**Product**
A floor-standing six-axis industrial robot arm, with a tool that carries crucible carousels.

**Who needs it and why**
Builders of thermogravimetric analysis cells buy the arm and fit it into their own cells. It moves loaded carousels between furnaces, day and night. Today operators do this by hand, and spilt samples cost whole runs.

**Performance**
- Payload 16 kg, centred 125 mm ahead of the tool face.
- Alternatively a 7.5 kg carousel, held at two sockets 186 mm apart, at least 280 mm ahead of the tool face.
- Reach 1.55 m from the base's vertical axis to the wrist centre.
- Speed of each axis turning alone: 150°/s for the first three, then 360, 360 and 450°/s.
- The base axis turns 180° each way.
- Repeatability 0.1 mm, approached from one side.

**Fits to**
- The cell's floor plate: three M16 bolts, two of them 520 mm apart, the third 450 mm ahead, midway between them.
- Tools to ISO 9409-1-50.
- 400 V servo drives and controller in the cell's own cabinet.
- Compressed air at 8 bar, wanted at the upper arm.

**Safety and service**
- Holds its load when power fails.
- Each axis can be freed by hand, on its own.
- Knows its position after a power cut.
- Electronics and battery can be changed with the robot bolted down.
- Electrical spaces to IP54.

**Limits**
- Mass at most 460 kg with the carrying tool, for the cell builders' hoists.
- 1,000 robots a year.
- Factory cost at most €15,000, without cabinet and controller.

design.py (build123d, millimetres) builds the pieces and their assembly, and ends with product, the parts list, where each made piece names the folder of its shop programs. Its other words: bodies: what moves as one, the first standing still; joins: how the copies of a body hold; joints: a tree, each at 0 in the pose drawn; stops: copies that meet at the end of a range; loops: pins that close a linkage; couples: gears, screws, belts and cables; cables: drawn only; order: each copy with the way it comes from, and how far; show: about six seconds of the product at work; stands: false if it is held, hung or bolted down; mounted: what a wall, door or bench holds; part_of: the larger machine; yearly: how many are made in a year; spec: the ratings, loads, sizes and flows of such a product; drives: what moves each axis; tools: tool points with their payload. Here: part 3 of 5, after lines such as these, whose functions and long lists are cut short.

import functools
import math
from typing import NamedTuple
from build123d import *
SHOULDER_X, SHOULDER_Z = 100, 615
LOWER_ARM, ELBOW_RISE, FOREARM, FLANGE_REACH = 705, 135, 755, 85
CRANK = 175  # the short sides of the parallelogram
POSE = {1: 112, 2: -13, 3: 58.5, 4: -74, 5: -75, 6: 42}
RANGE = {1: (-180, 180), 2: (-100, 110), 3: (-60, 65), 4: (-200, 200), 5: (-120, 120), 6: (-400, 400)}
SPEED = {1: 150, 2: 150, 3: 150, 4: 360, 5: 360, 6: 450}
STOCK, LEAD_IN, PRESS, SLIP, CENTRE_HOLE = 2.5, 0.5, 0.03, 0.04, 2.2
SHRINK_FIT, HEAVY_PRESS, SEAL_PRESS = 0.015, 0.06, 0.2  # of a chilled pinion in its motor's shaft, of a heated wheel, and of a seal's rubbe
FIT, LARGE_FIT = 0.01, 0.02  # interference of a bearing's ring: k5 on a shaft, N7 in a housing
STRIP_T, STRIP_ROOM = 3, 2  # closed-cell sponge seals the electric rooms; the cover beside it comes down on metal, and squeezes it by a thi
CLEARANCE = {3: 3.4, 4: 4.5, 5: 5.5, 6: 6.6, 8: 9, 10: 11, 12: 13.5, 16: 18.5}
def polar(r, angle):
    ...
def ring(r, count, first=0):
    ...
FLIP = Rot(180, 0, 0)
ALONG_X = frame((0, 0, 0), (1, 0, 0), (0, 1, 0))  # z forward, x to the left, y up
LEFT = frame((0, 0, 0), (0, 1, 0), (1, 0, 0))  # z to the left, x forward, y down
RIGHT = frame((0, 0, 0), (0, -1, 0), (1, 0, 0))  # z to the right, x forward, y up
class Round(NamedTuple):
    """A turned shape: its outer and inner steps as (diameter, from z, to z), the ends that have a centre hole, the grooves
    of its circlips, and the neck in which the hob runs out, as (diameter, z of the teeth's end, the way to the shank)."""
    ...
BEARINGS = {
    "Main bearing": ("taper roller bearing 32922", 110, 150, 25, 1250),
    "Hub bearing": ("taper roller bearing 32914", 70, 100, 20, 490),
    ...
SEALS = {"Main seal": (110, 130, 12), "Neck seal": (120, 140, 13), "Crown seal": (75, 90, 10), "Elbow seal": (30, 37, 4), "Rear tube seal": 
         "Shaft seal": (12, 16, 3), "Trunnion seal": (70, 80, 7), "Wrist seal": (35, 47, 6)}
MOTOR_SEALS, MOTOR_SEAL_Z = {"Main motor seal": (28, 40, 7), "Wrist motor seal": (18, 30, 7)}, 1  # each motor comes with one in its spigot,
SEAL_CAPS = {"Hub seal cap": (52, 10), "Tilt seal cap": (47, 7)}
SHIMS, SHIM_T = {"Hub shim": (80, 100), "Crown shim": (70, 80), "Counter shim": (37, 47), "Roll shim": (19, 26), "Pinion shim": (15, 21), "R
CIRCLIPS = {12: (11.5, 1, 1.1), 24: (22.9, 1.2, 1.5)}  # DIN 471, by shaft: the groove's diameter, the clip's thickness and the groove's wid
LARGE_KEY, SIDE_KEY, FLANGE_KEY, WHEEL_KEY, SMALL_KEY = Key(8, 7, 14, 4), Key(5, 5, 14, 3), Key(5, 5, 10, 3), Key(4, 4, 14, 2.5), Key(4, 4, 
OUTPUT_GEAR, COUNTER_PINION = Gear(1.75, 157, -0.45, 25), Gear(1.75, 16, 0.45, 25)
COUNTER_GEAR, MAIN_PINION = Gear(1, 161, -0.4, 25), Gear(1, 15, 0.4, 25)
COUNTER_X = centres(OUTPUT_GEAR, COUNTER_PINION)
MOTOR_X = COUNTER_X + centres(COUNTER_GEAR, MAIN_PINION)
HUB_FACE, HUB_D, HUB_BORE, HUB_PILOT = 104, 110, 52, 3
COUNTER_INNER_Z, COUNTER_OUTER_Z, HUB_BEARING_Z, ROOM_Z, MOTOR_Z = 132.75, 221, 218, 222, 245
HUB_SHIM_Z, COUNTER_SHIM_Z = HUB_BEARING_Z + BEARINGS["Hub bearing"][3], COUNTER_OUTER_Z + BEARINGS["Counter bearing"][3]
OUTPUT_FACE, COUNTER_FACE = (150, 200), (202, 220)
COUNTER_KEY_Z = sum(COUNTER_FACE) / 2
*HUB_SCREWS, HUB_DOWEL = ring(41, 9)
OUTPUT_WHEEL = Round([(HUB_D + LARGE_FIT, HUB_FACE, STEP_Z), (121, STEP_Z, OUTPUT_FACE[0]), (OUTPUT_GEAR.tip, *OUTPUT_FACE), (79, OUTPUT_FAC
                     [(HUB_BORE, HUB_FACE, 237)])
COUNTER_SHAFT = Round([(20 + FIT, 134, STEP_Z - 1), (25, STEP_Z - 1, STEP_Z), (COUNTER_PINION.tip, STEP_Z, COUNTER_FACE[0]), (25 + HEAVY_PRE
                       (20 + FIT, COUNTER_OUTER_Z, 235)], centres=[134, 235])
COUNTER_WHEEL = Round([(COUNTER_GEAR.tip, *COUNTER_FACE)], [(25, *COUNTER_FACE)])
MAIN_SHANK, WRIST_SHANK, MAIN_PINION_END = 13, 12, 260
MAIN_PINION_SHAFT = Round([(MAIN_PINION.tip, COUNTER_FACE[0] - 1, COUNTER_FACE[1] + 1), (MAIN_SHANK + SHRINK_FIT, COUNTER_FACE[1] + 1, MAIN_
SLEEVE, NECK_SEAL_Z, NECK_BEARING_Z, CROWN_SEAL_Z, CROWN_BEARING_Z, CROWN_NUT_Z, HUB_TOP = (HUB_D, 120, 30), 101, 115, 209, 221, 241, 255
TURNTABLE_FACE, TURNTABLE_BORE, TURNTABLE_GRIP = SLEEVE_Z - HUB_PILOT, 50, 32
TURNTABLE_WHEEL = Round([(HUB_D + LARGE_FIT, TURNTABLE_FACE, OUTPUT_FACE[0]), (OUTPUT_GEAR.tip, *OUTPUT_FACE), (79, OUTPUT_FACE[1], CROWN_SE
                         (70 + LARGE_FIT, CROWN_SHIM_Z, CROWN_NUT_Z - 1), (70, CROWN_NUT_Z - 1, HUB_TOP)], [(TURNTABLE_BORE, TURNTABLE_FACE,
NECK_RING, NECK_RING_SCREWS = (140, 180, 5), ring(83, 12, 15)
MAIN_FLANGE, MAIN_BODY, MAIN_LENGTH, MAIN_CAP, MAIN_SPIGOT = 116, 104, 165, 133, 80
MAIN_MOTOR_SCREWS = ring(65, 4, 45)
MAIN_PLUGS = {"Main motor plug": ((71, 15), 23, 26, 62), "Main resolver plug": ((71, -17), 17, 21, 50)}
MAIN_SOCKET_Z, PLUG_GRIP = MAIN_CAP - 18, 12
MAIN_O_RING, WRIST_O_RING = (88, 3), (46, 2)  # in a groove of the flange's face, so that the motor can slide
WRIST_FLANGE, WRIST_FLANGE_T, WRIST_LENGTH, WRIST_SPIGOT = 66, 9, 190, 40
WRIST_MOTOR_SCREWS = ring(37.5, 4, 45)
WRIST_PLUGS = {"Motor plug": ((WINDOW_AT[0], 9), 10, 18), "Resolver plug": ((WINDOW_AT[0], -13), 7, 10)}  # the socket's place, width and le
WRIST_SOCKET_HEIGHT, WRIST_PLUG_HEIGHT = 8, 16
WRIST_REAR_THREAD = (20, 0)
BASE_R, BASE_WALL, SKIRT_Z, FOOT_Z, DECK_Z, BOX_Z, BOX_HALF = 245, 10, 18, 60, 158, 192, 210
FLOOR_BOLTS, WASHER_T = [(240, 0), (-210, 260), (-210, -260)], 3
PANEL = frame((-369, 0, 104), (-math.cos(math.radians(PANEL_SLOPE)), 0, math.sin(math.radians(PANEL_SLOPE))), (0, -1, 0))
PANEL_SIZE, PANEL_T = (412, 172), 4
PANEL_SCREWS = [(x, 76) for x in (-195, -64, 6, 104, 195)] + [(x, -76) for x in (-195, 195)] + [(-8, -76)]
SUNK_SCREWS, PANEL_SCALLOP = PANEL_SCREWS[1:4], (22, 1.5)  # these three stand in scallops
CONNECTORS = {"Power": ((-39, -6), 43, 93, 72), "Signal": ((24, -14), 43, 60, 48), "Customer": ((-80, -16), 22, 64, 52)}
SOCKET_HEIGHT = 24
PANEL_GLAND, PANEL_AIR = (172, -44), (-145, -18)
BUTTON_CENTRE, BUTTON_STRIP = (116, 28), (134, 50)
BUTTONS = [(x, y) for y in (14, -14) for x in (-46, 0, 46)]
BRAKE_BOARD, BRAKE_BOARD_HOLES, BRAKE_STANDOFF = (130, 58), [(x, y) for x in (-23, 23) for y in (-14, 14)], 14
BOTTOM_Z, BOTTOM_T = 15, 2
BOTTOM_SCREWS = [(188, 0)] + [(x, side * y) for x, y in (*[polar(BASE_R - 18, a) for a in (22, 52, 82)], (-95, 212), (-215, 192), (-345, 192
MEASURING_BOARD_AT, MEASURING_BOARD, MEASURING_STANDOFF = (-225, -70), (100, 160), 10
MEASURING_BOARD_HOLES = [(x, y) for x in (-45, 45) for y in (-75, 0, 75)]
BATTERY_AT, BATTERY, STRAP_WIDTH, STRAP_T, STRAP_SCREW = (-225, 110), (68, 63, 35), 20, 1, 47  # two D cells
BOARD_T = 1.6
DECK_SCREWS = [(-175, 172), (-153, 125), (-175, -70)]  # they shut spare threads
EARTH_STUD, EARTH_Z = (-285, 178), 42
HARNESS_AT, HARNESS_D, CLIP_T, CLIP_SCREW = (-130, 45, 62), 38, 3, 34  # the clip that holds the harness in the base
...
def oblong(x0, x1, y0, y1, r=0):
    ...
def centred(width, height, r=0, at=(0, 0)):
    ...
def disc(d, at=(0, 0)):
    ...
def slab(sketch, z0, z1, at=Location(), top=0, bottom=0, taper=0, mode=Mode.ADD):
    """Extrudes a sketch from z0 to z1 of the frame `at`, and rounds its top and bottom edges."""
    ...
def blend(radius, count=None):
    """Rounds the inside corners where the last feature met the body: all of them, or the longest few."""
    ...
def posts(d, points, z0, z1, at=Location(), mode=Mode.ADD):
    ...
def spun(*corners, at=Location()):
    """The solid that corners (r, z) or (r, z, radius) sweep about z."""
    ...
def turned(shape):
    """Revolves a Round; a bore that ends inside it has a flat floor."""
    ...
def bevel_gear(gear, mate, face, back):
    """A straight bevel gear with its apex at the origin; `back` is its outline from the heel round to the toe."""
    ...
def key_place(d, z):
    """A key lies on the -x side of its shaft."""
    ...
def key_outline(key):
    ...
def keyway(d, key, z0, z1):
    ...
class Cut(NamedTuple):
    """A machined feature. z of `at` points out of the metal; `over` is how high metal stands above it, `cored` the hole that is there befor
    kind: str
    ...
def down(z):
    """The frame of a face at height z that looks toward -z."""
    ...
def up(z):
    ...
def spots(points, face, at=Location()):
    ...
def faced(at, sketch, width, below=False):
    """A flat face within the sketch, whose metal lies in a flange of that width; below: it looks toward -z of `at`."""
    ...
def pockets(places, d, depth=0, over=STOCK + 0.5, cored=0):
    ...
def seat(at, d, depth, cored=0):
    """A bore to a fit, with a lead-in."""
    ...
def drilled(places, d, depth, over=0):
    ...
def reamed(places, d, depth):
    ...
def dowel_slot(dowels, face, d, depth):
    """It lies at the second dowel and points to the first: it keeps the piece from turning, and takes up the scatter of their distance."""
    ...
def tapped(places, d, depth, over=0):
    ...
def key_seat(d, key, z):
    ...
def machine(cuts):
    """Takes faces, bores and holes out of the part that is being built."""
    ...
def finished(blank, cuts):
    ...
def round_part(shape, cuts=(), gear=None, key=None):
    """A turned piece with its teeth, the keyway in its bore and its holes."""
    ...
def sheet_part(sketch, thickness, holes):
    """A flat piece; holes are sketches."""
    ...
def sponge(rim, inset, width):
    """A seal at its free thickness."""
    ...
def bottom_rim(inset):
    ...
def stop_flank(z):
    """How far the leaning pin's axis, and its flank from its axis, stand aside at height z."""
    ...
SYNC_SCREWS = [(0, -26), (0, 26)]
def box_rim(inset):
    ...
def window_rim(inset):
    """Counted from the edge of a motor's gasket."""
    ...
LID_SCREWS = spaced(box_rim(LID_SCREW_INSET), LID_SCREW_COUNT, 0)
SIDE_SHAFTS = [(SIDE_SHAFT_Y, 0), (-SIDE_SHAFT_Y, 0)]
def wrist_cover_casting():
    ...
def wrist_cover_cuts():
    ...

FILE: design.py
def make_wrist_cover():
    return finished(wrist_cover_casting(), wrist_cover_cuts())


@functools.cache
def tilt_casting():
    with BuildPart() as part:
        slab(disc(2 * TILT_R), -TILT_HALF - STOCK, TILT_HALF + STOCK, RIGHT, top=5, bottom=5)
        add(spun((0, TILT_REAR - STOCK), (27.5, TILT_REAR - STOCK), (30, -20), (30, 64), (30.5, 66), (30.5, TILT_NOSE + STOCK), (0, TILT_NOSE + STOCK), at=ALONG_X))
        blend(6)
        slab(centred(22, 30, 4, (0, 0)), 30, 45, Rot(0, -40, 0), top=2)  # zero mark pad
        blend(6)
        posts(41, [(0, 0)], -50, 90, ALONG_X, Mode.SUBTRACT)
    return part.part


def tilt_cuts():
    left, right, nose, rear = LEFT * up(TILT_HALF), RIGHT * up(TILT_HALF), ALONG_X * up(TILT_NOSE), ALONG_X * down(TILT_REAR)
    return (pockets([left, right], 84) + seat(left, TRUNNION_PILOT, 2 * TILT_HALF + 1) + seat(right, TRUNNION_PILOT, 1) + pockets([nose, rear], 64, cored=41)
            + tapped(spots(TRUNNION_SCREWS, up(0), left) + spots(TRUNNION_SCREWS, up(0), right), 5, 12.7) + reamed(spots(TRUNNION_DOWELS, up(0), left), 6, 7)
            + seat(nose, 47 - FIT, TILT_NOSE - FLANGE_BEARING_X[1], 41) + seat(rear, 47 - FIT, FLANGE_BEARING_X[0] + 12 - TILT_REAR, 41))


def make_tilt_housing():
    return finished(tilt_casting(), tilt_cuts())


# ================================================================ Gears, shafts and other turned pieces

def hub_cuts(face):
    return tapped(spots(HUB_SCREWS, down(face)), 12, 26) + reamed(spots([HUB_DOWEL], down(face)), 10, 12)


def make_output_wheel():
    return round_part(OUTPUT_WHEEL, hub_cuts(HUB_FACE), OUTPUT_GEAR)


def make_turntable_wheel():
    return round_part(TURNTABLE_WHEEL, hub_cuts(TURNTABLE_FACE), OUTPUT_GEAR)


def counter_shaft_cuts():
    return key_seat(25 + HEAVY_PRESS, LARGE_KEY, COUNTER_KEY_Z)


def make_counter_shaft():
    return round_part(COUNTER_SHAFT, counter_shaft_cuts(), COUNTER_PINION)


def make_counter_wheel():
    return round_part(COUNTER_WHEEL, gear=COUNTER_GEAR, key=LARGE_KEY)


def make_main_pinion():
    return round_part(MAIN_PINION_SHAFT, gear=MAIN_PINION)

def make_cable_tube():
    return round_part(CABLE_TUBE)


def crown_cap_cuts():
    return drilled(spots(CROWN_SCREWS, up(CROWN_CAP_Z)), CLEARANCE[5], CROWN_CAP_Z - CROWN_Z + 0.5) + tapped(spots([CROWN_NIPPLE], up(CROWN_CAP_Z)), 6, 8) + tapped(spots(BRACKET_SCREWS, up(CROWN_CAP_Z)), 6, 12)


def make_crown_cap():
    return round_part(CROWN_CAP, crown_cap_cuts())


def make_stop_pin():
    with BuildPart() as part:
        add(spun(*STOP_PROFILE))
    return part.part


# The cone in which the stop pin's foot tips, from its rim down
CUP_CONE = [(sum(stop_flank(STOP_MOUTH_Z + z)) + 0.05, z) for z in (CUP_TOP, CUP_FLOOR)]


def stop_cup_cuts():
    """Two flats for a spanner."""
    return [Cut("slot", Pos(0, side * (CUP_FLATS / 2 + 7)) * down(-CUP_HEAD[1]), 7, CUP_HEAD[1] - 2, sketch=centred(36, 14, 4)) for side in (1, -1)]


def stop_cup_blank():
    with BuildPart() as part:
        turned(STOP_CUP)
        add(spun((0, CUP_TOP), *CUP_CONE, (0, CUP_FLOOR)), mode=Mode.SUBTRACT)
    return part.part


def make_stop_cup():
    return finished(stop_cup_blank(), stop_cup_cuts())


def make_rod_pin():
    return round_part(ROD_PIN)


def make_elbow_shaft():
    return round_part(ELBOW_SHAFT)


def make_elbow_sleeve():
    return round_part(ELBOW_SLEEVE)


def make_elbow_cap():
    return round_part(ELBOW_CAP)


def tube_wheel_cuts():
    places = spots(TUBE_WHEEL_SCREWS, down(TUBE_WHEEL.outer[0][1]))
    return drilled(places, CLEARANCE[5], 20) + pockets(places, 9.5, 6, over=0, cored=CLEARANCE[5])


def make_tube_wheel():
    return round_part(TUBE_WHEEL, tube_wheel_cuts(), TUBE_GEAR)


def roll_counter_shaft_cuts():
    return key_seat(12 + PRESS, SMALL_KEY, sum(REAR_PLANE) / 2)


def make_roll_counter_shaft():
    return round_part(COUNTER_SHAFT_4, roll_counter_shaft_cuts(), COUNTER_PINION_4)


def make_roll_counter_wheel():
    return round_part(COUNTER_WHEEL_4, gear=COUNTER_GEAR_4, key=SMALL_KEY)


def make_roll_pinion():
    return round_part(PINION_SHAFT_4, gear=PINION_4)


def make_bend_pinion():
    return round_part(PINION_SHAFT_5, gear=PINION_5)


def make_turn_pinion():
    return round_part(PINION_SHAFT_6, gear=PINION_6)


def make_bend_wheel():
    return round_part(WHEEL_5, gear=GEAR_5, key=WHEEL_KEY)


def make_turn_wheel():
    return round_part(WHEEL_6, gear=GEAR_6, key=WHEEL_KEY)


def outer_shaft_cuts():
    return key_seat(TUBE_SHANK, WHEEL_KEY, WHEEL_5_KEY_Z)


def make_outer_shaft():
    return round_part(OUTER_SHAFT, outer_shaft_cuts())


CENTRE_KEY_Z = sum(PLANE_6) / 2


def inner_shaft_cuts():
    return key_seat(SHANK, WHEEL_KEY, WHEEL_6_KEY_Z) + key_seat(SHANK, SMALL_KEY, CENTRE_KEY_Z)


def make_inner_shaft():
    return round_part(INNER_SHAFT, inner_shaft_cuts())


def make_bend_centre_gear():
    return round_part(CENTRE_WHEEL_5, gear=CENTRE_GEAR_5)


def make_turn_centre_gear():
    return round_part(CENTRE_WHEEL_6, gear=CENTRE_GEAR_6, key=SMALL_KEY)


def make_bend_side_gear():
    return round_part(SIDE_WHEEL_5, gear=SIDE_GEAR_5, key=SIDE_KEY)


def make_turn_side_gear():
    return round_part(SIDE_WHEEL_6, gear=SIDE_GEAR_6, key=SIDE_KEY)


def make_shaft_spacer():
    return round_part(SHAFT_SPACER)


def make_cross_spacer():
    return round_part(CROSS_SPACER)


def trunnion_cuts():
    places = spots(TRUNNION_SCREWS, up(TRUNNION_FLANGE))
    return drilled(places, CLEARANCE[5], 11) + pockets(places, 9.5, TRUNNION_FLANGE - TRUNNION_SEAT, over=2, cored=CLEARANCE[5])


def drive_trunnion_cuts():
    """Its pilot centres it, so both dowels stand in radial slots, which are blind and shut them in."""
    slots = [cut for dowels in (TRUNNION_DOWELS, TRUNNION_DOWELS[::-1]) for cut in dowel_slot(dowels, down(TILT_HALF), 6, 5.5)]
    return trunnion_cuts() + slots + tapped([up(SHANK_END)], 6, 12) + key_seat(RING_SHANK, SIDE_KEY, RING_KEY_Y)


def make_drive_trunnion():
    return round_part(DRIVE_TRUNNION, drive_trunnion_cuts())


def make_hollow_trunnion():
    return round_part(HOLLOW_TRUNNION, trunnion_cuts())


def carrier_cuts():
    """The ring pinion passes through the notch."""
    return drilled(spots(CARRIER_SCREWS, down(RING_FLOOR)), CLEARANCE[5], 4.5) + [Cut("slot", Pos(-48, 0) * down(CARRIER.outer[0][1]), 13, 10, sketch=centred(30, 26, 6))]


def make_bearing_carrier():
    return round_part(CARRIER, carrier_cuts())


def tool_flange_cuts():
    face = up(FLANGE_REACH)
    return (tapped(spots(TOOL_SCREWS, face), 6, 11) + reamed(spots([TOOL_DOWEL], face), 6, 10) + tapped([down(TOOL_FLANGE.outer[0][1])], 6, 16) + key_seat(16 + PRESS, FLANGE_KEY, FLANGE_KEY_X))


def make_tool_flange():
    return round_part(TOOL_FLANGE, tool_flange_cuts())


# ================================================================ Plates, covers and boards

def socket_screws(name):
    (x, y), width, length, _ = CONNECTORS[name]
    return [(x + dx, y + side * (length / 2 + 5)) for dx in ((-16, 16) if width > 30 else (0,)) for side in (1, -1)]


BUTTON_PLACES = [(BUTTON_CENTRE[0] + x, BUTTON_CENTRE[1] + y) for x, y in BUTTONS]
BRAKE_POSTS = [(BUTTON_CENTRE[0] + x, BUTTON_CENTRE[1] + y) for x, y in BRAKE_BOARD_HOLES]
MEASURING_POSTS = [(MEASURING_BOARD_AT[0] + x, MEASURING_BOARD_AT[1] + y) for x, y in MEASURING_BOARD_HOLES]
STRAP_SCREWS = [(BATTERY_AT[0] + side * STRAP_SCREW, BATTERY_AT[1]) for side in (1, -1)]
STANDOFF_HOLE, CLINCH_HOLE = 4.2, 5.4


def panel_sketches():
    holes = ([disc(CLEARANCE[6], p) for p in PANEL_SCREWS] + [centred(width - 10, length - 12, 2, at) for at, width, length, _ in CONNECTORS.values()]
             + [disc(7.5, p) for p in BUTTON_PLACES] + [disc(16.4, p) for p in (PANEL_GLAND, PANEL_AIR)])
    return centred(*PANEL_SIZE, 8), holes


def panel_scallops():
    return pockets(spots(SUNK_SCREWS, up(PANEL_T)), *PANEL_SCALLOP, over=0)


def connector_panel_cuts():
    top = up(PANEL_T)
    return tapped(spots([p for name in CONNECTORS for p in socket_screws(name)], top), 4, PANEL_T + 2) + drilled(spots(BRAKE_POSTS, top), STANDOFF_HOLE, PANEL_T + 2) + panel_scallops()


def make_connector_panel():
    outline, holes = panel_sketches()
    return finished(sheet_part(outline, PANEL_T, holes), connector_panel_cuts())


def button_strip_sketches():
    return centred(BUTTON_STRIP[0], BUTTON_STRIP[1] - 6, 21), [disc(6.6, p) for p in BUTTONS]  # it seals round each button


def make_button_strip():
    outline, holes = button_strip_sketches()
    return sheet_part(outline, 2, holes)


def bottom_plate_sketches():
    return bottom_rim(2), [disc(CLEARANCE[6], p) for p in BOTTOM_SCREWS]


def bottom_plate_cuts():
    return drilled(spots(MEASURING_POSTS, up(BOTTOM_T)), STANDOFF_HOLE, 4) + drilled(spots(STRAP_SCREWS, up(BOTTOM_T)), CLINCH_HOLE, 4)


def make_bottom_plate():
    outline, holes = bottom_plate_sketches()
    return finished(sheet_part(outline, BOTTOM_T, holes), bottom_plate_cuts())


STRAP_BEND, STRAP_END, STRAP_LIP = 1.5, STRAP_SCREW + 6, 8
STRAP_SIDE, STRAP_FRONT = BATTERY[0] / 2 + 0.5, BATTERY[1] / 2 + 0.3


def make_battery_strap():
    """A cross: two legs with feet, and two lips."""
    side, front, top, t, r = STRAP_SIDE, STRAP_FRONT, BATTERY[2], STRAP_T, STRAP_BEND
    legs = [(STRAP_END, 0), (side, 0, r + t), (side, top, r)], [(side + t, top + t, r + t), (side + t, t, r), (STRAP_END, t)]
    lips = [(front, top - STRAP_LIP), (front, top, r)], [(front + t, top + t, r + t), (front + t, top - STRAP_LIP)]
    other = lambda corners: [(-x, *rest) for x, *rest in corners[::-1]]
    with BuildPart() as part:
        for (under, over), at in ((legs, RIGHT), (lips, ALONG_X)):
            slab(rounded(*under, *other(under), *other(over), *over), -STRAP_WIDTH / 2, STRAP_WIDTH / 2, at)
        posts(CLEARANCE[4], [(STRAP_SCREW, 0), (-STRAP_SCREW, 0)], -1, 2, mode=Mode.SUBTRACT)
    return part.part


def bracket_foot(end):
    """The harness bracket from above, out to x = end; one corner keeps off the grommet."""
    near, far = CLAMP_ENDS
    return rounded((BRACKET_TOE + BRACKET_CHAMFER, near, 3), (end, near, 3), (end, far, 3), (BRACKET_TOE, far, 3), (BRACKET_TOE, near + BRACKET_CHAMFER, 3))


def make_harness_bracket():
    x, t, r = BRACKET_X, BRACKET_T, BRACKET_BEND
    with BuildPart() as part:
        slab(rounded((0, 0), (x + t, 0, r + t), (x + t, BRACKET_TOP), (x, BRACKET_TOP), (x, t, r), (0, t)), -CLAMP_ENDS[1], -CLAMP_ENDS[0], RIGHT)
        slab(bracket_foot(x + 20), -1, BRACKET_TOP + 1, mode=Mode.INTERSECT)
        slab(oblong(*CLAMP_ENDS, -20, BRACKET_TOP, 3), 0, x + 20, ALONG_X, mode=Mode.INTERSECT)
        posts(CLEARANCE[6], BRACKET_SCREWS, -1, t + 1, mode=Mode.SUBTRACT)
        posts(CLEARANCE[5], [(y, z) for y in CLAMP_SCREWS for z in BRACKET_CLAMPS], x - 1, x + t + 1, ALONG_X, Mode.SUBTRACT)
    return part.part


def make_motor_gasket():
    return sponge(window_rim, 0, GASKET_WIDTH)


def make_brake_board():
    return sheet_part(centred(*BRAKE_BOARD, 3), BOARD_T, [disc(3.2, p) for p in BRAKE_BOARD_HOLES])


def make_measuring_board():
    return sheet_part(centred(*MEASURING_BOARD, 3), BOARD_T, [disc(3.2, p) for p in MEASURING_BOARD_HOLES])


def zero_plate_sketches():
    return centred(SYNC_SIZE[1], SYNC_SIZE[0], 4) - belt([(6, 0, 2.5), (20, 0, 8)]), [disc(CLEARANCE[5], p) for p in SYNC_SCREWS]


def make_zero_plate():
    outline, holes = zero_plate_sketches()
    return sheet_part(outline, SYNC_T, holes)


def bearing_plate_sketches():
    return belt(GEARBOX), [disc(46), disc(26, COUNTER_4), *[disc(CLEARANCE[6] + 0.9, p) for p in GEARBOX_SCREWS], *[disc(26, polar(53, a)) for a in (30, 190, 270)]]


def bearing_plate_cuts():
    top = up(GEARBOX_SEAM - PLATE_Z)
    return seat(top, 52 - FIT, 7, 46) + reamed(spots(GEARBOX_DOWELS[:1], top), 6, 11) + dowel_slot(GEARBOX_DOWELS, top, 6, 11)


def make_bearing_plate():
    outline, holes = bearing_plate_sketches()
    return finished(sheet_part(outline, GEARBOX_SEAM - PLATE_Z, holes), bearing_plate_cuts())


def box_lid_sketches():
    return box_rim(-1.5), [disc(CLEARANCE[4], p) for p in LID_SCREWS]


def make_box_lid():
    outline, holes = box_lid_sketches()
    return sheet_part(outline, LID_T, holes)


def retainer_sketches():
    return belt([(x, 0, 19) for x, _ in SIDE_SHAFTS]), [disc(21), *[disc(27, p) for p in SIDE_SHAFTS], *[disc(CLEARANCE[4], p) for p in RETAINER_SCREWS]]


def make_bearing_retainer():
    outline, holes = retainer_sketches()
    return sheet_part(outline, RETAINER_T, holes)


def neck_ring_sketches():
    return disc(NECK_RING[1]), [disc(NECK_RING[0]), *[disc(CLEARANCE[6], p) for p in NECK_RING_SCREWS]]


def make_neck_ring():
    outline, holes = neck_ring_sketches()
    return sheet_part(outline, NECK_RING[2], holes)


@functools.cache
def side_cover_casting():
    with BuildPart() as part:
        slab(centred(*SIDE_COVER, 13), -STOCK, SIDE_COVER_T, top=2.5)
        slab(centred(36, 56, 5), 0, SIDE_COVER_T + 1.5, top=1)
        for x in (-9, 0, 9):  # a ribbed field
            slab(centred(5, 46, 2, (x, 0)), SIDE_COVER_T + 0.3, SIDE_COVER_T + 2, mode=Mode.SUBTRACT)
    return part.part


def side_cover_cuts():
    places = spots(SIDE_COVER_SCREWS, up(4))
    return faced(up(0), centred(SIDE_COVER[0] + 2, SIDE_COVER[1] + 2, 14), 36, below=True) + pockets(places, 12, over=4) + drilled(places, CLEARANCE[5], 6)


def make_side_cover():
    return finished(side_cover_casting(), side_cover_cuts())


# ================================================================ Fork

def fork_plate_sketches():
    side = [(62, FORK_BOTTOM, 6), (FORK_HALF, FORK_TOP - PRONG - 8, 6), (FORK_HALF, FORK_TOP + 3, 2)]
    return rounded(*side, *[(-x, y, r) for x, y, r in side[::-1]]), [disc(FORK_CENTRE_D), *[disc(FORK_WINDOW_D, p) for p in FORK_WINDOWS]]


def fork_plate_cuts():
    top = up(FORK_PLATE_T)
    return drilled(spots(TOOL_SCREWS, top), CLEARANCE[6], 10) + reamed(spots([TOOL_DOWEL], top), 6, 9)


def make_fork_plate():
    outline, holes = fork_plate_sketches()
    return finished(sheet_part(outline, FORK_PLATE_T, holes), fork_plate_cuts())


def square_tube(z0, z1):
    slab(centred(PRONG, PRONG, 2) - centred(PRONG - 2 * PRONG_WALL, PRONG - 2 * PRONG_WALL, 0.5), z0, z1)


def through_tube(stations, sides, d=FORK_HOLE_D):
    return drilled([up(z) * side * up(PRONG / 2) for z in stations for side in sides], d, PRONG + 2)


ACROSS = (LEFT, ALONG_X)
PRONG_TIP = PRONG / 2 * math.tan(math.radians(PRONG_MITRE))


def prong_cuts():
    return through_tube(PRONG_HOLES, [LEFT]) + through_tube([z + 11.5 for z in PRONG_HOLES[:6]], [ALONG_X]) + through_tube([CONE_Z], [LEFT], CONE_SPIGOT)


def make_prong():
    """Its tip lies on the -x side."""
    with BuildPart() as part:
        square_tube(0, PRONG_LENGTH + 1)
        split(bisect_by=Plane(up(PRONG_LENGTH - PRONG_TIP) * Rot(0, PRONG_MITRE, 0)), keep=Keep.BOTTOM)
        machine(prong_cuts())
    return part.part


def cross_bar_cuts():
    return through_tube(CROSS_HOLES, ACROSS)


CROSS_BAR_HALF = FORK_HALF - PRONG - 2


def make_cross_bar():
    with BuildPart() as part:
        square_tube(-CROSS_BAR_HALF, CROSS_BAR_HALF)
        machine(cross_bar_cuts())
    return part.part


def make_locating_cone():
    with BuildPart() as part:
        add(spun(*CONE_PROFILE))
    return part.part


def make_guide_rod():
    with BuildPart() as part:
        posts(GUIDE[0], [(0, 0)], 0, GUIDE[1])
    return part.part


# ================================================================ Bought parts

# The outer race, in shares of a bearing's section and width; a taper bearing's outer ring bears on its shoulder at z = 0
RACES = {"taper": [(0.64, 0.12), (0.86, 0.85)], "ball": [(0.72, 0.22), (0.82, 0.4), (0.82, 0.6), (0.72, 0.78)], "needle": [(0.7, 0.15), (0.7, 0.85)],
         "spherical": [(0.72, 0.15), (0.8, 0.4), (0.8, 0.6), (0.72, 0.85)]}


def bearing_ring(name, outer):
    kind, bore, outside, width, _ = BEARINGS[name]
    r0, r1, c = bore / 2, outside / 2, 0.3
    scaled = lambda points, play=0: [(r0 + u * (r1 - r0) - play, v * width) for u, v in points]
    track = RACES[next(word for word in RACES if word in kind)]
    with BuildPart() as part:
        if outer:
            add(spun((r1 - c, 0), (r1, c), (r1, width - c), (r1 - c, width), *scaled([(track[-1][0], 1), *track[::-1], (track[0][0], 0)])))
        else:
            add(spun((r0, c), (r0 + c, 0), *scaled([(0.3, 0), (0.3, track[0][1])]), *scaled(track, 0.02), *scaled([(0.3, track[-1][1]), (0.3, 1)]), (r0 + c, width), (r0, width - c)))
    return part.part


def shaft_seal(name):
    """DIN 3760 A; its open side looks toward +z."""
    bore, outside, width = (SEALS | MOTOR_SEALS)[name]
    r0, r1 = bore / 2, (outside + SEAL_PRESS) / 2
    t = min(1.5, (r1 - r0) / 4)
    with BuildPart() as part:
        add(spun((r0 + t, 0), (r1, 0), (r1, width), (r1 - t, width), (r1 - t, t), (r0 + 2 * t, t), (r0 + 1.5 * t, 0.8 * width), (r0 + 0.5 * t, 0.8 * width), (r0 - 0.1, 0.65 * width)))
    return part.part


def seal_cap(name):
    d, width = SEAL_CAPS[name]
    return round_part(Round([(d + SEAL_PRESS, 0, width)], [(d - 4, 2, width)]))


def socket_screw(d, length):
    """ISO 4762."""
    head, key = {4: (7, 3), 5: (8.5, 4), 6: (10, 5), 8: (13, 6), 12: (18, 10)}[d]
    with BuildPart() as part:
        add(spun((0, -length), (d / 2 - 0.5, -length), (d / 2, 0.5 - length), (d / 2, 0), (head / 2, 0), (head / 2, 0.9 * d), (head / 2 - 0.1 * d, d), (0, d)))
        slab(hexagon(key), 0.45 * d, d + 1, mode=Mode.SUBTRACT)
    return part.part


def dome_screw(d, length):
    """ISO 7380, or ISO 7045 in M3."""
    head, height, key = {3: (5.6, 2.4, 2), 4: (7.6, 2.2, 2.5), 5: (9.5, 2.75, 3), 6: (10.5, 3.3, 4)}[d]
    with BuildPart() as part:
        add(spun((0, -length), (d / 2 - 0.4, -length), (d / 2, 0.4 - length), (d / 2, 0), (head / 2, 0), (head / 2, 0.3 * height), (0.3 * head, height), (0, height)))
        slab(hexagon(key), 0.35 * height, height + 1, mode=Mode.SUBTRACT)
    return part.part


def hexagon(across_flats):
    return rounded(*ring(across_flats / math.sqrt(3), 6))


def washer(bore, outside, thickness):
    return sheet_part(disc(outside), thickness, [disc(bore)])


def dowel(d, length):
    return round_part(Round([(d, 0, length)]))


def circlip(d):
    """DIN 471, as it sits in its groove."""
    groove, thickness, _ = CIRCLIPS[d]
    band = disc(groove + 3 + d / 8, (-0.6, 0)) + centred(4, 8, 1.5, (groove / 2 + 1.3, 0))
    return sheet_part(band, thickness, [disc(groove), centred(8, 1.5, 0, (groove / 2 + 2, 0))])


def make_seal_sleeve():
    return round_part(Round([(SLEEVE[1], 0, SLEEVE[2])], [(SLEEVE[0], 0, SLEEVE[2])]))


def make_grease_nipple():
    with BuildPart() as part:
        add(spun((0, -5.5), (3, -5.5), (3, 3), (2.3, 5), (3.25, 7.5, 2), (2, 10), (0, 10)))
        slab(hexagon(7), 0, 3)
    return part.part


def make_buffer():
    with BuildPart() as part:
        slab(disc(BUFFER[0]), 0, BUFFER[1], top=5)
        posts(12, [(0, 0)], -BUFFER_STUD, 0)
    return part.part


def shim(name):
    """DIN 988; its outside lies 0.2 under the bore that it is named for."""
    return washer(SHIMS[name][0], SHIMS[name][1] - 0.2, SHIM_T)


def make_damper_sleeve():
    return round_part(DAMPER_SLEEVE)


def parallel_key(key):
    with BuildPart() as part:
        slab(key_outline(key), -key.sunk, key.height - key.sunk)
    return part.part


def o_ring(bore, cord):
    with BuildPart() as part:
        Torus((bore + cord) / 2, cord / 2)
    return part.part


def screw_plug(d, length, head):
    """DIN 908."""
    with BuildPart() as part:
        turned(Round([(d, -length, 0), (head, 0, 3)]))
        slab(hexagon(d / 2), -3, 4, mode=Mode.SUBTRACT)
    return part.part


def make_breather_plug():
    with BuildPart() as part:
        add(spun((0, -8), (5, -8), (5, 8), (8, 8), (8, 16, 3), (0, 16)))
        slab(hexagon(14), 0, 6)
        posts(4, [(0, 0)], -9, 7.5, mode=Mode.SUBTRACT)
        posts(1.5, [(0, 7)], -6, 6, RIGHT, Mode.SUBTRACT)
    return part.part


def make_floor_bolt():
    """ISO 4762 M16 x 90, grade 8.8, at 190 N m; the 27 that go into the floor are not drawn"""
    with BuildPart() as part:
        turned(Round([(16, -FOOT_Z - WASHER_T, 0), (24, 0, 16)]))
        slab(hexagon(14), 7, 17, mode=Mode.SUBTRACT)
    return part.part

def make_rod_nut():
    with BuildPart() as part:
        slab(hexagon(24), 0, 14.8)
        add(spun((0, 14), (11.3, 14), (11.3, 14.8), (9.6, 19.6), (0, 19.6)))
        posts(16, [(0, 0)], -1, 21, mode=Mode.SUBTRACT)
    return part.part


def bearing_nut(thread_d, face, outside, width):
    with BuildPart() as part:
        turned(Round([(face, 0, 1), (outside, 1, width)], [(thread_d, 0, width)]))
        for angle in range(0, 360, 90):
            slab(oblong(outside / 2 - 2, outside / 2 + 1, -2.5, 2.5), -1, width + 1, Rot(0, 0, angle), mode=Mode.SUBTRACT)
    return part.part


def make_crown_nut():
    """The socket of its locking screw lies in its rim."""
    width = HUB_TOP - CROWN_NUT_Z
    with BuildPart() as part:
        add(bearing_nut(70, 79, 92, width))
        slab(hexagon(4), 42, 47, Rot(0, 0, 45) * up(width / 2 + 0.5) * ALONG_X, mode=Mode.SUBTRACT)
    return part.part


def make_clinch_nut():
    with BuildPart() as part:
        posts(CLINCH_HOLE, [(0, 0)], -0.9, 0)
        posts(7.9, [(0, 0)], 0, 2)
        posts(4, [(0, 0)], -1, 3, mode=Mode.SUBTRACT)
    return part.part


GLAND_THREAD, GLAND_HEIGHT = 8, 25


def cable_gland(bore):
    with BuildPart() as part:
        add(spun((0, -GLAND_THREAD), (8, -GLAND_THREAD), (8, 0), (7.6, 3.5), (7.6, 5.5), (10.4, 5.5), (10.4, 19), (7.6, GLAND_HEIGHT), (0, GLAND_HEIGHT)))
        slab(hexagon(19), 0, 3.5)
        posts(bore, [(0, 0)], -GLAND_THREAD - 1, GLAND_HEIGHT + 1, mode=Mode.SUBTRACT)
    return part.part


GUARD_END = GLAND_HEIGHT + 60


def make_bend_guard():
    with BuildPart() as part:
        turned(Round([(24, 10, GLAND_HEIGHT + 2), (13, GLAND_HEIGHT + 2, GUARD_END)], [(20.8 - PRESS, 10, GLAND_HEIGHT), (9, GLAND_HEIGHT, GUARD_END)]))
        for k in range(8):
            slab(disc(20 - 0.7 * k) - disc(12), 0, 4, up(GLAND_HEIGHT + 5 + 7 * k))
    return part.part


def make_cable_tie():
    """It holds the three leads of the connection box together, which run along z."""
    loop = [(*lane, d / 2 + 1.2) for d, lane in TIE_LANES.items()]
    return sheet_part(belt(loop) + centred(7, 6, 1, (TIE_LANES[9][0] + 8, TIE_LANES[9][1])), 4.8, [belt(loop, 1.2)])


def round_plug(name):
    """Coupling nut, shell and cable clamp; z = 0 is the tip of its socket."""
    _, socket, d, length = MAIN_PLUGS[name]
    end = length - PLUG_GRIP
    return round_part(Round([(d, -PLUG_GRIP, 6), (d - 3, 6, end - 14), (d - 1, end - 14, end - 3), (d - 7, end - 3, end)], [(socket - PRESS, -PLUG_GRIP, 0)]))


def make_gland_nut():
    return sheet_part(hexagon(19), 3, [disc(16)])


def make_harness_grommet():
    with BuildPart() as part:
        turned(Round([(GROMMET_D + 3 * SEAL_PRESS, -6, 0), (52, 0, GROMMET_T)]))
        for lane, d in zip(LANES, LANE_SIZES):
            posts(d, [lane], -7, GROMMET_T + 1, mode=Mode.SUBTRACT)
    return part.part


def make_harness_clip():
    """The harness runs along x through its origin."""
    r = HARNESS_D / 2
    with BuildPart() as part:
        slab(disc(HARNESS_D + 2 * CLIP_T - 1) + oblong(0, CLIP_SCREW + 9, r, r + CLIP_T) - disc(HARNESS_D), -10, 10, ALONG_X)
        posts(CLEARANCE[6], [(0, CLIP_SCREW)], 0, r + 5, mode=Mode.SUBTRACT)
    return part.part


def make_cable_clamp():
    """Its back lies on x = 0."""
    with BuildPart() as part:
        slab(oblong(0, CLAMP_SIZE, *CLAMP_ENDS, 2), -CLAMP_SIZE / 2, CLAMP_SIZE / 2)
        for d, y in ARM_LANES.items():
            posts(d, [(CLAMP_SIZE / 2, y)], -CLAMP_SIZE, CLAMP_SIZE, mode=Mode.SUBTRACT)
        posts(5, [(y, 0) for y in CLAMP_SCREWS], -1, 12, ALONG_X, Mode.SUBTRACT)
    return part.part


EARTH_LUG_END = (0, -22, 3)


def make_earth_lug():
    with BuildPart() as part:
        slab(belt([(0, 0, 6), (0, -14, 2.5)]) - disc(6.4), 0, 1)
        posts(5.6, [(0, EARTH_LUG_END[2])], 11, -EARTH_LUG_END[1], RIGHT)
    return part.part


def make_battery():
    with BuildPart() as part:
        slab(centred(*BATTERY[:2], 3), 0, BATTERY[2], top=2.5, bottom=2.5)
    return part.part


def make_push_button():
    """It stands on the brake release board; z = 0 is the panel's outer face."""
    with BuildPart() as part:
        slab(centred(12, 12, 1), -BRAKE_STANDOFF, -7)
        slab(disc(7), -7, 4, top=1)
    return part.part


def panel_socket(name):
    at, width, length, _ = CONNECTORS[name]
    with BuildPart() as part:
        slab(centred(width - 2, length + 20, 4), 0, 4)
        slab(centred(width - 4, length - 4, 4), 4, SOCKET_HEIGHT)
        slab(centred(width - 12, length - 14, 2), -12, 0)
        if width > 30:  # the latch: a stirrup on two pivots
            lever = oblong(-width / 2 - 3, width / 2 + 3, -4, length / 2 + 16, 4) - oblong(-width / 2 - 0.5, width / 2 + 0.5, -10, length / 2 + 11, 2)
            slab(lever, 8, SOCKET_HEIGHT + 2)
            posts(8, [(2, 12)], -width / 2 - 4, width / 2 + 4, ALONG_X)
        posts(CLEARANCE[4], [(x - at[0], y - at[1]) for x, y in socket_screws(name)], -1, 5, mode=Mode.SUBTRACT)
    return part.part


def hood_exit(name):
    """Where the floor cable leaves a plug."""
    _, _, length, height = CONNECTORS[name]
    return Pos(0, 14 - length / 2, SOCKET_HEIGHT - 6 + height - 14) * Rot(45, 0, 0)


def panel_plug(name):
    _, width, length, height = CONNECTORS[name]
    z0 = SOCKET_HEIGHT - 6
    with BuildPart() as part:
        slab(centred(width, length, 5), z0, z0 + height, top=4)
        slab(disc(0.7 * width), 0, 40, hood_exit(name), top=3)
        slab(centred(width - 4 - PRESS, length - 4 - PRESS, 4), z0 - 1, SOCKET_HEIGHT, mode=Mode.SUBTRACT)
    return part.part


def flat_plug(name):
    """z = 0 is the rear face of its motor."""
    _, width, length = WRIST_PLUGS[name]
    with BuildPart() as part:
        slab(centred(width + 4, length + 4, 2), 3, WRIST_PLUG_HEIGHT, top=1.5)
        slab(centred(width - PRESS, length - PRESS, 1), 2, WRIST_SOCKET_HEIGHT, mode=Mode.SUBTRACT)
    return part.part


class Motor(NamedTuple):
    """The inside of a servo motor, from the flange face back."""
    room: float
    rotor: float
    shaft: float
    nose: float
    socket: tuple
    winding: tuple
    brake: tuple
    resolver: tuple


MAIN_MOTOR = Motor(94, 54, 28, MOTOR_Z - ROOM_Z, (MAIN_SHANK, MAIN_PINION_END - ROOM_Z), (18, 92), (100, 126), (136, 156))
WRIST_MOTOR = Motor(52, 30, 18, 6, (WRIST_SHANK, 18), (16, 118), (126, 154), (162, 180))


def motor_room(motor):
    r = motor.room / 2
    add(spun((0, -30), (motor.shaft / 2 + 0.03, -30), (motor.shaft / 2 + 0.03, motor.winding[0] - 4), (r, motor.winding[0] - 4), (r, motor.brake[1]), (motor.shaft / 2 + 0.03, motor.brake[1]),
             (motor.shaft / 2 + 0.03, motor.resolver[0]), (0.45 * motor.room, motor.resolver[0]), (0.45 * motor.room, motor.resolver[1] + 2), (0, motor.resolver[1] + 2)), mode=Mode.SUBTRACT)


def o_ring_groove(bore, cord):
    r = (bore + cord) / 2
    add(spun((r - 0.7 * cord, -1), (r + 0.7 * cord, -1), (r + 0.7 * cord, 0.75 * cord), (r - 0.7 * cord, 0.75 * cord)), mode=Mode.SUBTRACT)


def make_main_motor_case():
    cap, lid_screws = belt([(0, 0, 56), (60, -51, -19), (72, -18, 15), (72, 18, 15), (60, 51, -19)]), ring(46, 4, 45)
    with BuildPart() as part:
        slab(centred(MAIN_FLANGE, MAIN_FLANGE, 14), 0, 12, top=2)
        add(spun((0, -9), (39.2, -9), (40, -8), (40, 5), (MAIN_BODY / 2 + 2, 5), (MAIN_BODY / 2 + 2, 22), (MAIN_BODY / 2, 24),
                 (MAIN_BODY / 2, 96), (MAIN_BODY / 2 + 1.5, 98), (MAIN_BODY / 2 + 1.5, MAIN_CAP), (0, MAIN_CAP)))
        slab(cap, MAIN_CAP, MAIN_LENGTH, top=4)
        slab(cap - offset(cap, -0.8, mode=Mode.PRIVATE), MAIN_LENGTH - 13, MAIN_LENGTH - 12, mode=Mode.SUBTRACT)  # seam of the lid
        slab(disc(36), MAIN_LENGTH, MAIN_LENGTH + 2, top=1)
        slab(centred(44, MAIN_BODY + 5, 3), 30, 84, top=1.5, bottom=1.5)  # pads for the rating plate
        for angle in (60, 120, 240, 300):  # ribs over the tie screws
            slab(disc(11, polar(MAIN_BODY / 2 - 2, angle)), 76, MAIN_CAP + 1, bottom=3)
        for at, socket, *_ in MAIN_PLUGS.values():
            posts(socket, [at], MAIN_SOCKET_Z, MAIN_CAP)
        o_ring_groove(*MAIN_O_RING)
        posts(CLEARANCE[8], MAIN_MOTOR_SCREWS, -1, 13, mode=Mode.SUBTRACT)
        for at in spots(lid_screws, up(MAIN_LENGTH)):  # the heads of the lid's screws
            slab(disc(7), 0, 2.5, at, top=0.8)
            slab(hexagon(3), 0.5, 3, at, mode=Mode.SUBTRACT)
        motor_room(MAIN_MOTOR)
        posts(MOTOR_SEALS["Main motor seal"][1], [(0, 0)], -10, MOTOR_SEAL_Z, mode=Mode.SUBTRACT)
    return part.part


def make_wrist_motor_case():
    half = WRIST_FLANGE / 2
    with BuildPart() as part:
        slab(centred(WRIST_FLANGE, WRIST_FLANGE, 7), 0, WRIST_LENGTH)
        for angle in range(0, 360, 90):  # grooves for the key of the flange screws
            slab(oblong(half - 12, half + 8, half - 12, half + 8, 5), WRIST_FLANGE_T, WRIST_LENGTH + 1, Rot(0, 0, angle), mode=Mode.SUBTRACT)
        add(spun((0, -8), (19.4, -8), (20, -7.2), (20, 1), (0, 1)))
        o_ring_groove(*WRIST_O_RING)
        for at, width, length in WRIST_PLUGS.values():
            slab(centred(width, length, 1, at), WRIST_LENGTH, WRIST_LENGTH + WRIST_SOCKET_HEIGHT)
        posts(CLEARANCE[5], WRIST_MOTOR_SCREWS, -1, WRIST_FLANGE_T + 1, mode=Mode.SUBTRACT)
        posts(6, [WRIST_REAR_THREAD], WRIST_LENGTH - 7.5, WRIST_LENGTH + 1, mode=Mode.SUBTRACT)
        motor_room(WRIST_MOTOR)
        posts(MOTOR_SEALS["Wrist motor seal"][1], [(0, 0)], -10, MOTOR_SEAL_Z, mode=Mode.SUBTRACT)
    return part.part


def motor_rotor(motor):
    """Shaft, magnets, brake disc and the resolver's rotor."""
    (w0, w1), (b0, _), (r0, r1) = motor.winding, motor.brake, motor.resolver
    steps = [(motor.shaft, -motor.nose, w0 + 6), (motor.rotor, w0 + 6, w1 - 6), (motor.shaft, w1 - 6, b0 - 3), (0.8 * motor.room, b0 - 3, b0 - 0.2), (motor.shaft, b0 - 0.2, r0 + 3), (motor.shaft + 8, r0 + 3, r1 - 3)]
    return round_part(Round(steps, [(motor.socket[0], -motor.nose, motor.socket[1] - motor.nose)]))


def motor_winding(motor):
    return round_part(Round([(motor.room, *motor.winding)], [(motor.rotor + 1.5, *motor.winding)]))


def motor_brake(motor):
    return round_part(Round([(motor.room, *motor.brake)], [(motor.shaft + 4, *motor.brake)]))


def motor_resolver(motor):
    return round_part(Round([(min(52, 0.9 * motor.room), *motor.resolver)], [(motor.shaft + 9, *motor.resolver)]))


def make_ring_gear():
    start, end, journal = (y - SIDE_SHAFT_Y for y in (*RING_HUB, RING_BEARING_Y))
    bore, outside = (RING_SHANK - PRESS) / 2, (30 + FIT) / 2
    with BuildPart() as part:
        bevel_gear(RING_GEAR, RING_PINION, RING_FACE, [(48, 16), (17.5, 19, 3), (17.5, journal), (outside, journal), (outside, journal + 9), (11.5, journal + 9), (11.5, end), (bore, end), (bore, start), (33.7, start)])
        keyway(2 * bore, SIDE_KEY, start, end)
    return part.part


PINION_TAIL = FOREARM - PLANE_5[0] - 0.5


def make_ring_pinion():
    collar = FOREARM - NEEDLE_SEAT[1]
    with BuildPart() as part:
        bevel_gear(RING_PINION, RING_GEAR, RING_FACE, [(7.4, collar - 2.4), (10, collar - 2), (10, collar), (SIDE_SHANK / 2, collar), (SIDE_SHANK / 2, PINION_TAIL), (0, PINION_TAIL), (0, 35)])
        machine(key_seat(SIDE_SHANK, SIDE_KEY, FOREARM - SIDE_KEY_Z) + tapped([up(PINION_TAIL)], 6, 11))
    return part.part


def make_flange_gear():
    start, end = FLANGE_GEAR_X
    with BuildPart() as part:
        bevel_gear(MITRE_GEAR, MITRE_GEAR, MITRE_FACE, [(18.7, end - SHIM_T), (14.9, end - SHIM_T), (14.9, end), (8, end), (8, start), (12, start), (12, 15.4)])
        keyway(16, FLANGE_KEY, start, end)
    return part.part


def make_cross_pinion():
    collar = CROSS_BEARING_Y[0]
    with BuildPart() as part:
        bevel_gear(MITRE_GEAR, MITRE_GEAR, MITRE_FACE, [(17, collar - 1), (10.4, collar - 1), (10.4, collar), (RING_SHANK / 2, collar), (RING_SHANK / 2, SHANK_END), (0, SHANK_END), (0, 15.4)])
        machine(key_seat(RING_SHANK, SIDE_KEY, RING_KEY_Y) + tapped([up(SHANK_END)], 6, 12))
    return part.part


# ================================================================ Where everything stands

BASE = Rot(0, 0, 90)
FRAME = BASE * Rot(0, 0, POSE[1])
SHOULDER = FRAME * Pos(SHOULDER_X, 0, SHOULDER_Z)
LOWER = SHOULDER * Rot(0, POSE[2], 0)
PARALLEL = LOWER * Rot(0, POSE[3], 0)
ROD = PARALLEL * Pos(-CRANK, 0, 0) * Rot(0, -POSE[3], 0)
UPPER = LOWER * up(LOWER_ARM) * Rot(0, POSE[3], 0)
REAR = UPPER * AXIAL
TUBE = REAR * Rot(0, 0, POSE[4])
WRIST = UPPER * Pos(FOREARM, 0, ELBOW_RISE) * Rot(POSE[4], 0, 0)
TILT = WRIST * Rot(0, POSE[5], 0)
FLANGE = TILT * ALONG_X * Rot(0, 0, POSE[6])
FORK = FLANGE * up(FLANGE_REACH)

PLACES, BODIES, JOINS, JOINTS, COUPLES, LOOPS, DRIVES = {}, {"base": []}, [], [], [], [], []


def point(at, p=(0, 0, 0)):
    return [round(v, 3) for v in (at * Pos(*p)).position]


def way(at, direction=(0, 0, 1)):
    return [round(v, 6) for v in (at * Pos(*direction)).position - at.position]


def place(piece, body, at, on=None, join="press"):
    """Adds a copy to a body, joined to the copy `on`, and gives its name."""
    PLACES.setdefault(piece, []).append(at)
    name = f"{piece}-{len(PLACES[piece])}"
    BODIES.setdefault(body, []).append(name)
    if on:
        JOINS.append([name, on, join])
    return name


def fit(names, at, travel):
    """A step of the assembly: the copies come in along -z of `at`."""
    return {"put": [names] if isinstance(names, str) else list(names), "from": way(at), "travel": travel}


def built(name, first, *steps):
    """A group that is put together on the bench."""
    return {"group": name, "steps": [{"put": [first] if isinstance(first, str) else list(first)}, *steps]}


def several(piece, body, places, travel, on=None):
    return fit([place(piece, body, at, on) for at in places], places[0], travel)


def screws(size, body, places, further=3, kind="Screw"):
    return several(f"{kind} {size}", body, places, int(size.split("x")[1]) + further)


def sprung_on(piece, body, at):
    """A ring that is opened to go into its groove."""
    return {"put": [place(piece, body, at)], "in_place": "opened"}


def bearing(kind, at, housing, shaft, opposed=False):
    """housing and shaft are (body, copy): each ring is pressed onto its own. The opposed one of a pair is turned round."""
    at = at * down(BEARINGS[kind][3]) if opposed else at
    return [place(f"{kind} outer ring", housing[0], at, housing[1]), place(f"{kind} inner ring", shaft[0], at, shaft[1])]


def hinge(name, on, moves, at, axis=None):
    JOINTS.append({"name": name, "type": "hinge", "on": on, "moves": moves, "at": point(at), "axis": way(at), **({"range": [v - POSE[axis] for v in RANGE[axis]]} if axis else {})})


def meshed(mate_at, mate, at, gear):
    """`at`, turned about its z until the teeth of its gear lie in the gaps of the mate."""
    bearing_to = lambda a, b: math.degrees(math.atan2(*tuple((a.inverse() * b * up(1)).position)[1::-1]))
    return at * Rot(0, 0, bearing_to(at, mate_at) + (180 + bearing_to(mate_at, at) * mate.teeth) / gear.teeth)


def geared(follower, driver, sign=-1):
    """follower and driver are (joint, copy, gear)."""
    COUPLES.append({"follows": follower[0], "drive": driver[0], "ratio": sign * driver[2].teeth / follower[2].teeth, "between": [follower[1], driver[1]]})


def pinned(bodies, at):
    LOOPS.append({"between": list(bodies), "at": point(at), "axis": way(at)})


def keyed(bodies, at):
    """A wheel that is pressed and keyed on its shaft turns with it as one."""
    pinned(bodies, at)


MAIN_TORQUE, WRIST_TORQUE, EFFICIENCY = (8.5, 21), (1.4, 3.6), {"Main": 0.95, "Wrist": 0.9}  # rated and peak N m at the motors' shafts
# The drives limit the current of these axes to what the levers and the bevel gears bear: rated and peak N m at the joint
TORQUE_LIMIT = {3: (400, 700), 4: (50, 100), 5: (45, 90), 6: (22, 45)}
# No current limit acts on a brake, so each is sprung to slip under its axis's peak: 1260 N m on axes 1 and 2, 685 on axis 3, 67, 60 and 44 on the wrist
BRAKE_TORQUE = {1: 12, 2: 12, 3: 6.5, "Wrist": 1.4}


def motor(size, axis, body, at, pinion, pinion_at, ratio, also=None):
    """A servo motor with its O-ring and pinion, ready to go in; gives the bench steps and the pinion."""
    rotor_body, inside, torque = f"rotor {axis}", MAIN_MOTOR if size == "Main" else WRIST_MOTOR, MAIN_TORQUE if size == "Main" else WRIST_TORQUE
    unit = [place(f"{size} motor {part}", rotor_body if part == "rotor" else body, at) for part in ("case", "rotor", "winding", "brake", "resolver")]
    unit.append(place(f"{size} motor seal", body, at * down(MOTOR_SEAL_Z)))
    pinion = place(pinion, rotor_body, pinion_at, unit[1])
    seal = sprung_on(f"{size} motor O-ring", body, at * up((MAIN_O_RING if size == "Main" else WRIST_O_RING)[1] / 4))
    rated, peak = TORQUE_LIMIT.get(axis) or [round(at_shaft * ratio * EFFICIENCY[size]) for at_shaft in torque]
    # Motor 6 turns with axis 4 as well as with axis 5
    DRIVES.append({"joint": f"axis {axis}", "by": unit[:2], "rated": rated, "peak": peak, "speed": SPEED[axis], "brake": True, **({"with": f"axis {also}"} if also else {})})
    return built(f"motor {axis}", unit, seal, fit(pinion, at * FLIP, inside.socket[1] + 10)), pinion


def main_train(axis, train, output_at, output_body, joint, inner_wall, outer_wall):
    """Output wheel, counter shaft and motor of axis 1, 2 or 3; gives the steps by name. Cones are pressed onto their shafts at the bench, and cups into their seats.
    The output wheel lies between the counter shaft's inner cone and its wheel, so the two are meshed first, and go in together."""
    counter_body = f"counter shaft {axis}"
    counter_at = meshed(output_at, OUTPUT_GEAR, train * Pos(COUNTER_X, 0), COUNTER_PINION)
    wheel, shaft = place("Turntable wheel" if axis == 1 else "Output wheel", output_body, output_at), place("Counter shaft", counter_body, counter_at)
    key = place("Key 8x7x14", counter_body, counter_at * key_place(25 + HEAVY_PRESS, COUNTER_KEY_Z))
    counter_wheel = place("Counter wheel", counter_body, counter_at, shaft)
    motor_at, ratio = train * Pos(MOTOR_X, 0, MOTOR_Z), OUTPUT_GEAR.teeth * COUNTER_GEAR.teeth / COUNTER_PINION.teeth / MAIN_PINION.teeth
    bench, pinion = motor("Main", axis, "frame", motor_at, "Main pinion", meshed(counter_at, COUNTER_GEAR, train * Pos(MOTOR_X, 0), MAIN_PINION), ratio, 2 if axis == 3 else None)
    plugs = {"put": [place(name, "frame", motor_at * Pos(*at) * down(MAIN_SOCKET_Z), f"Main motor case-{axis}") for name, (at, *_) in MAIN_PLUGS.items()],
             "path": [way(motor_at, (0, 0, -PLUG_GRIP - 2)), way(motor_at, (60, 0, 0))]}
    hinge(counter_body, "frame", counter_body, counter_at * up(OUTPUT_FACE[1]))
    hinge(f"rotor {axis}", "frame", f"rotor {axis}", motor_at)
    geared((counter_body, shaft, COUNTER_PINION), (joint, wheel, OUTPUT_GEAR), -1 if axis == 2 else 1)
    geared((f"rotor {axis}", pinion, MAIN_PINION), (counter_body, counter_wheel, COUNTER_GEAR))
    inner_cup, inner_cone = bearing("Counter bearing", counter_at * up(COUNTER_INNER_Z), ("frame", inner_wall), (counter_body, shaft))
    outer_cup, outer_cone = bearing("Counter bearing", counter_at * up(COUNTER_OUTER_Z), ("frame", outer_wall), (counter_body, shaft), True)
    return {
        "wheel": wheel,
        "inner cup": inner_cup,
        "outer cup": outer_cup,
        "counter shim": place("Counter shim", "frame", counter_at * up(COUNTER_SHIM_Z)),
        "counter": built(counter_body, shaft, fit(key, counter_at * key_place(25, 0), 10), fit(counter_wheel, train, 40), fit(outer_cone, train, 20), fit(inner_cone, train * FLIP, 20)),
        "mesh": fit(f"@{counter_body}", train * ALONG_X, 80),
        "dowel": fit(place("Dowel 10x24", output_body, output_at * Pos(*HUB_DOWEL, (TURNTABLE_FACE if axis == 1 else HUB_FACE) - 12), wheel), train * FLIP, 15),
        "motor": [bench, fit(f"@motor {axis}", train, 50), screws("M8x25", "frame", spots(MAIN_MOTOR_SCREWS, up(12), motor_at), MAIN_LENGTH), plugs],
    }


def stop_pin():
    """The pin comes in upright through the opening behind the panel, passes over the boards, and rises into its pocket; the cup follows it."""
    stop_at = BASE * Pos(STOP_X, 0, STOP_Z) * Rot(-STOP_LEAN, 0, 0)
    pivot = {"at": point(stop_at), "axis": way(BASE, (1, 0, 0))}
    JOINTS.append({"name": "stop pin", "type": "hinge", "on": "base", "moves": "stop pin", **pivot, "range": [0, 2 * STOP_LEAN], "slack": True, "holds_by": "load"})
    moves = lambda *steps: [way(BASE, (x, 0, z)) for x, z in steps]
    return [{"put": [place("Stop pin", "stop pin", stop_at)], "turn": {**pivot, "angle": STOP_LEAN}, "path": moves((0, -92), (-50, 0), (0, 33), (-300, 0))},
            {"put": [place("Stop cup", "base", BASE * STOP_MOUTH)], "path": moves((0, -30), (-350, 0))}]


def build_base():
    """The base is fitted out after the frame is on it. Boards, battery and stop pin are changed through the opening behind the panel."""
    panel_at = BASE * PANEL
    outside = panel_at * up(PANEL_T)
    panel = place("Connector panel", "base", panel_at)
    board_at = outside * Pos(*BUTTON_CENTRE, -BRAKE_STANDOFF) * FLIP
    board = place("Brake board", "base", board_at)
    gland = several("Cable gland", "base", spots([PANEL_GLAND], up(0), outside), 10)
    buttons = [place("Push button", "base", at, board, "solder") for at in spots(BUTTON_PLACES, up(0), outside)]
    steps = [built("brake board", board, fit(buttons, outside, 10)),
             built("panel", panel, several("Standoff M3x14", "base", spots(BRAKE_POSTS, FLIP, outside), 20, panel), fit("@brake board", board_at, 25),
                   screws("M3x6", "base", spots([(x, -y) for x, y in BRAKE_BOARD_HOLES], up(BOARD_T), board_at)),
                   fit(place("Button strip", "base", outside * Pos(*BUTTON_CENTRE), panel, "glue"), outside, 10),
                   gland, several("Air coupling", "base", spots([PANEL_AIR], up(0), outside), 10),
                   several("Bend guard", "base", spots([PANEL_GLAND], up(0), outside), 20, gland["put"][0]), several("Gland nut", "base", spots([PANEL_GLAND, PANEL_AIR], FLIP, panel_at), 10))]
    plugs = []
    for name, (at, *_) in CONNECTORS.items():
        socket = place(f"{name} socket", "base", outside * Pos(*at))
        steps[1]["steps"] += [fit(socket, outside, 20), screws("M4x8", "base", spots(socket_screws(name), up(4), outside))]
        plugs.append(fit(place(f"{name} plug", "base", outside * Pos(*at), socket), outside, 15))
    earth, clip = BASE * Pos(*EARTH_STUD) * down(EARTH_Z), BASE * Pos(*HARNESS_AT)
    steps += [several("Earth lug", "base", [earth * Rot(0, 0, 180)], 10), screws("M6x10", "base", [earth * up(1)]),
              several("Harness clip", "base", [clip], 20) | {"from": way(earth)}, screws("M6x12", "base", [clip * Pos(0, CLIP_SCREW) * down(HARNESS_D / 2)])]
    floor = BASE * up(BOTTOM_Z)
    plate, shelf = place("Bottom plate", "base", floor), floor * up(BOTTOM_T)
    steps += [built("bottom plate", plate, several("Standoff M3x10", "base", spots(MEASURING_POSTS, up(0), floor), 15, plate),
                    several("Clinch nut", "base", spots(STRAP_SCREWS, FLIP, floor), 5, plate),
                    several("Measuring board", "base", [floor * Pos(*MEASURING_BOARD_AT, MEASURING_STANDOFF)], 10),
                    screws("M3x6", "base", spots(MEASURING_POSTS, up(MEASURING_STANDOFF + BOARD_T), floor)),
                    several("Battery", "base", [shelf * Pos(*BATTERY_AT)], 10), several("Battery strap", "base", [shelf * Pos(*BATTERY_AT)], 25),
                    screws("M4x8", "base", spots(STRAP_SCREWS, up(STRAP_T), shelf))),
              fit(place("Bottom seal", "base", shelf * up(STRIP_ROOM - STRIP_T), "Base-1", "glue"), floor * FLIP, 30),
              fit("@bottom plate", floor * FLIP, 30), screws("M6x10", "base", spots(BOTTOM_SCREWS, FLIP, floor)), *stop_pin(),
              fit(place("Panel seal", "base", panel_at * up(-STRIP_ROOM), "Base-1", "glue"), panel_at, 20),
              fit("@panel", panel_at, 40), screws("M6x12", "base", [outside * Pos(*p, -PANEL_SCALLOP[1] * (p in SUNK_SCREWS)) for p in PANEL_SCREWS]), *plugs,
              screws("M8x12", "base", spots(DECK_SCREWS, up(DECK_Z + 0.5), BASE))]
    return steps
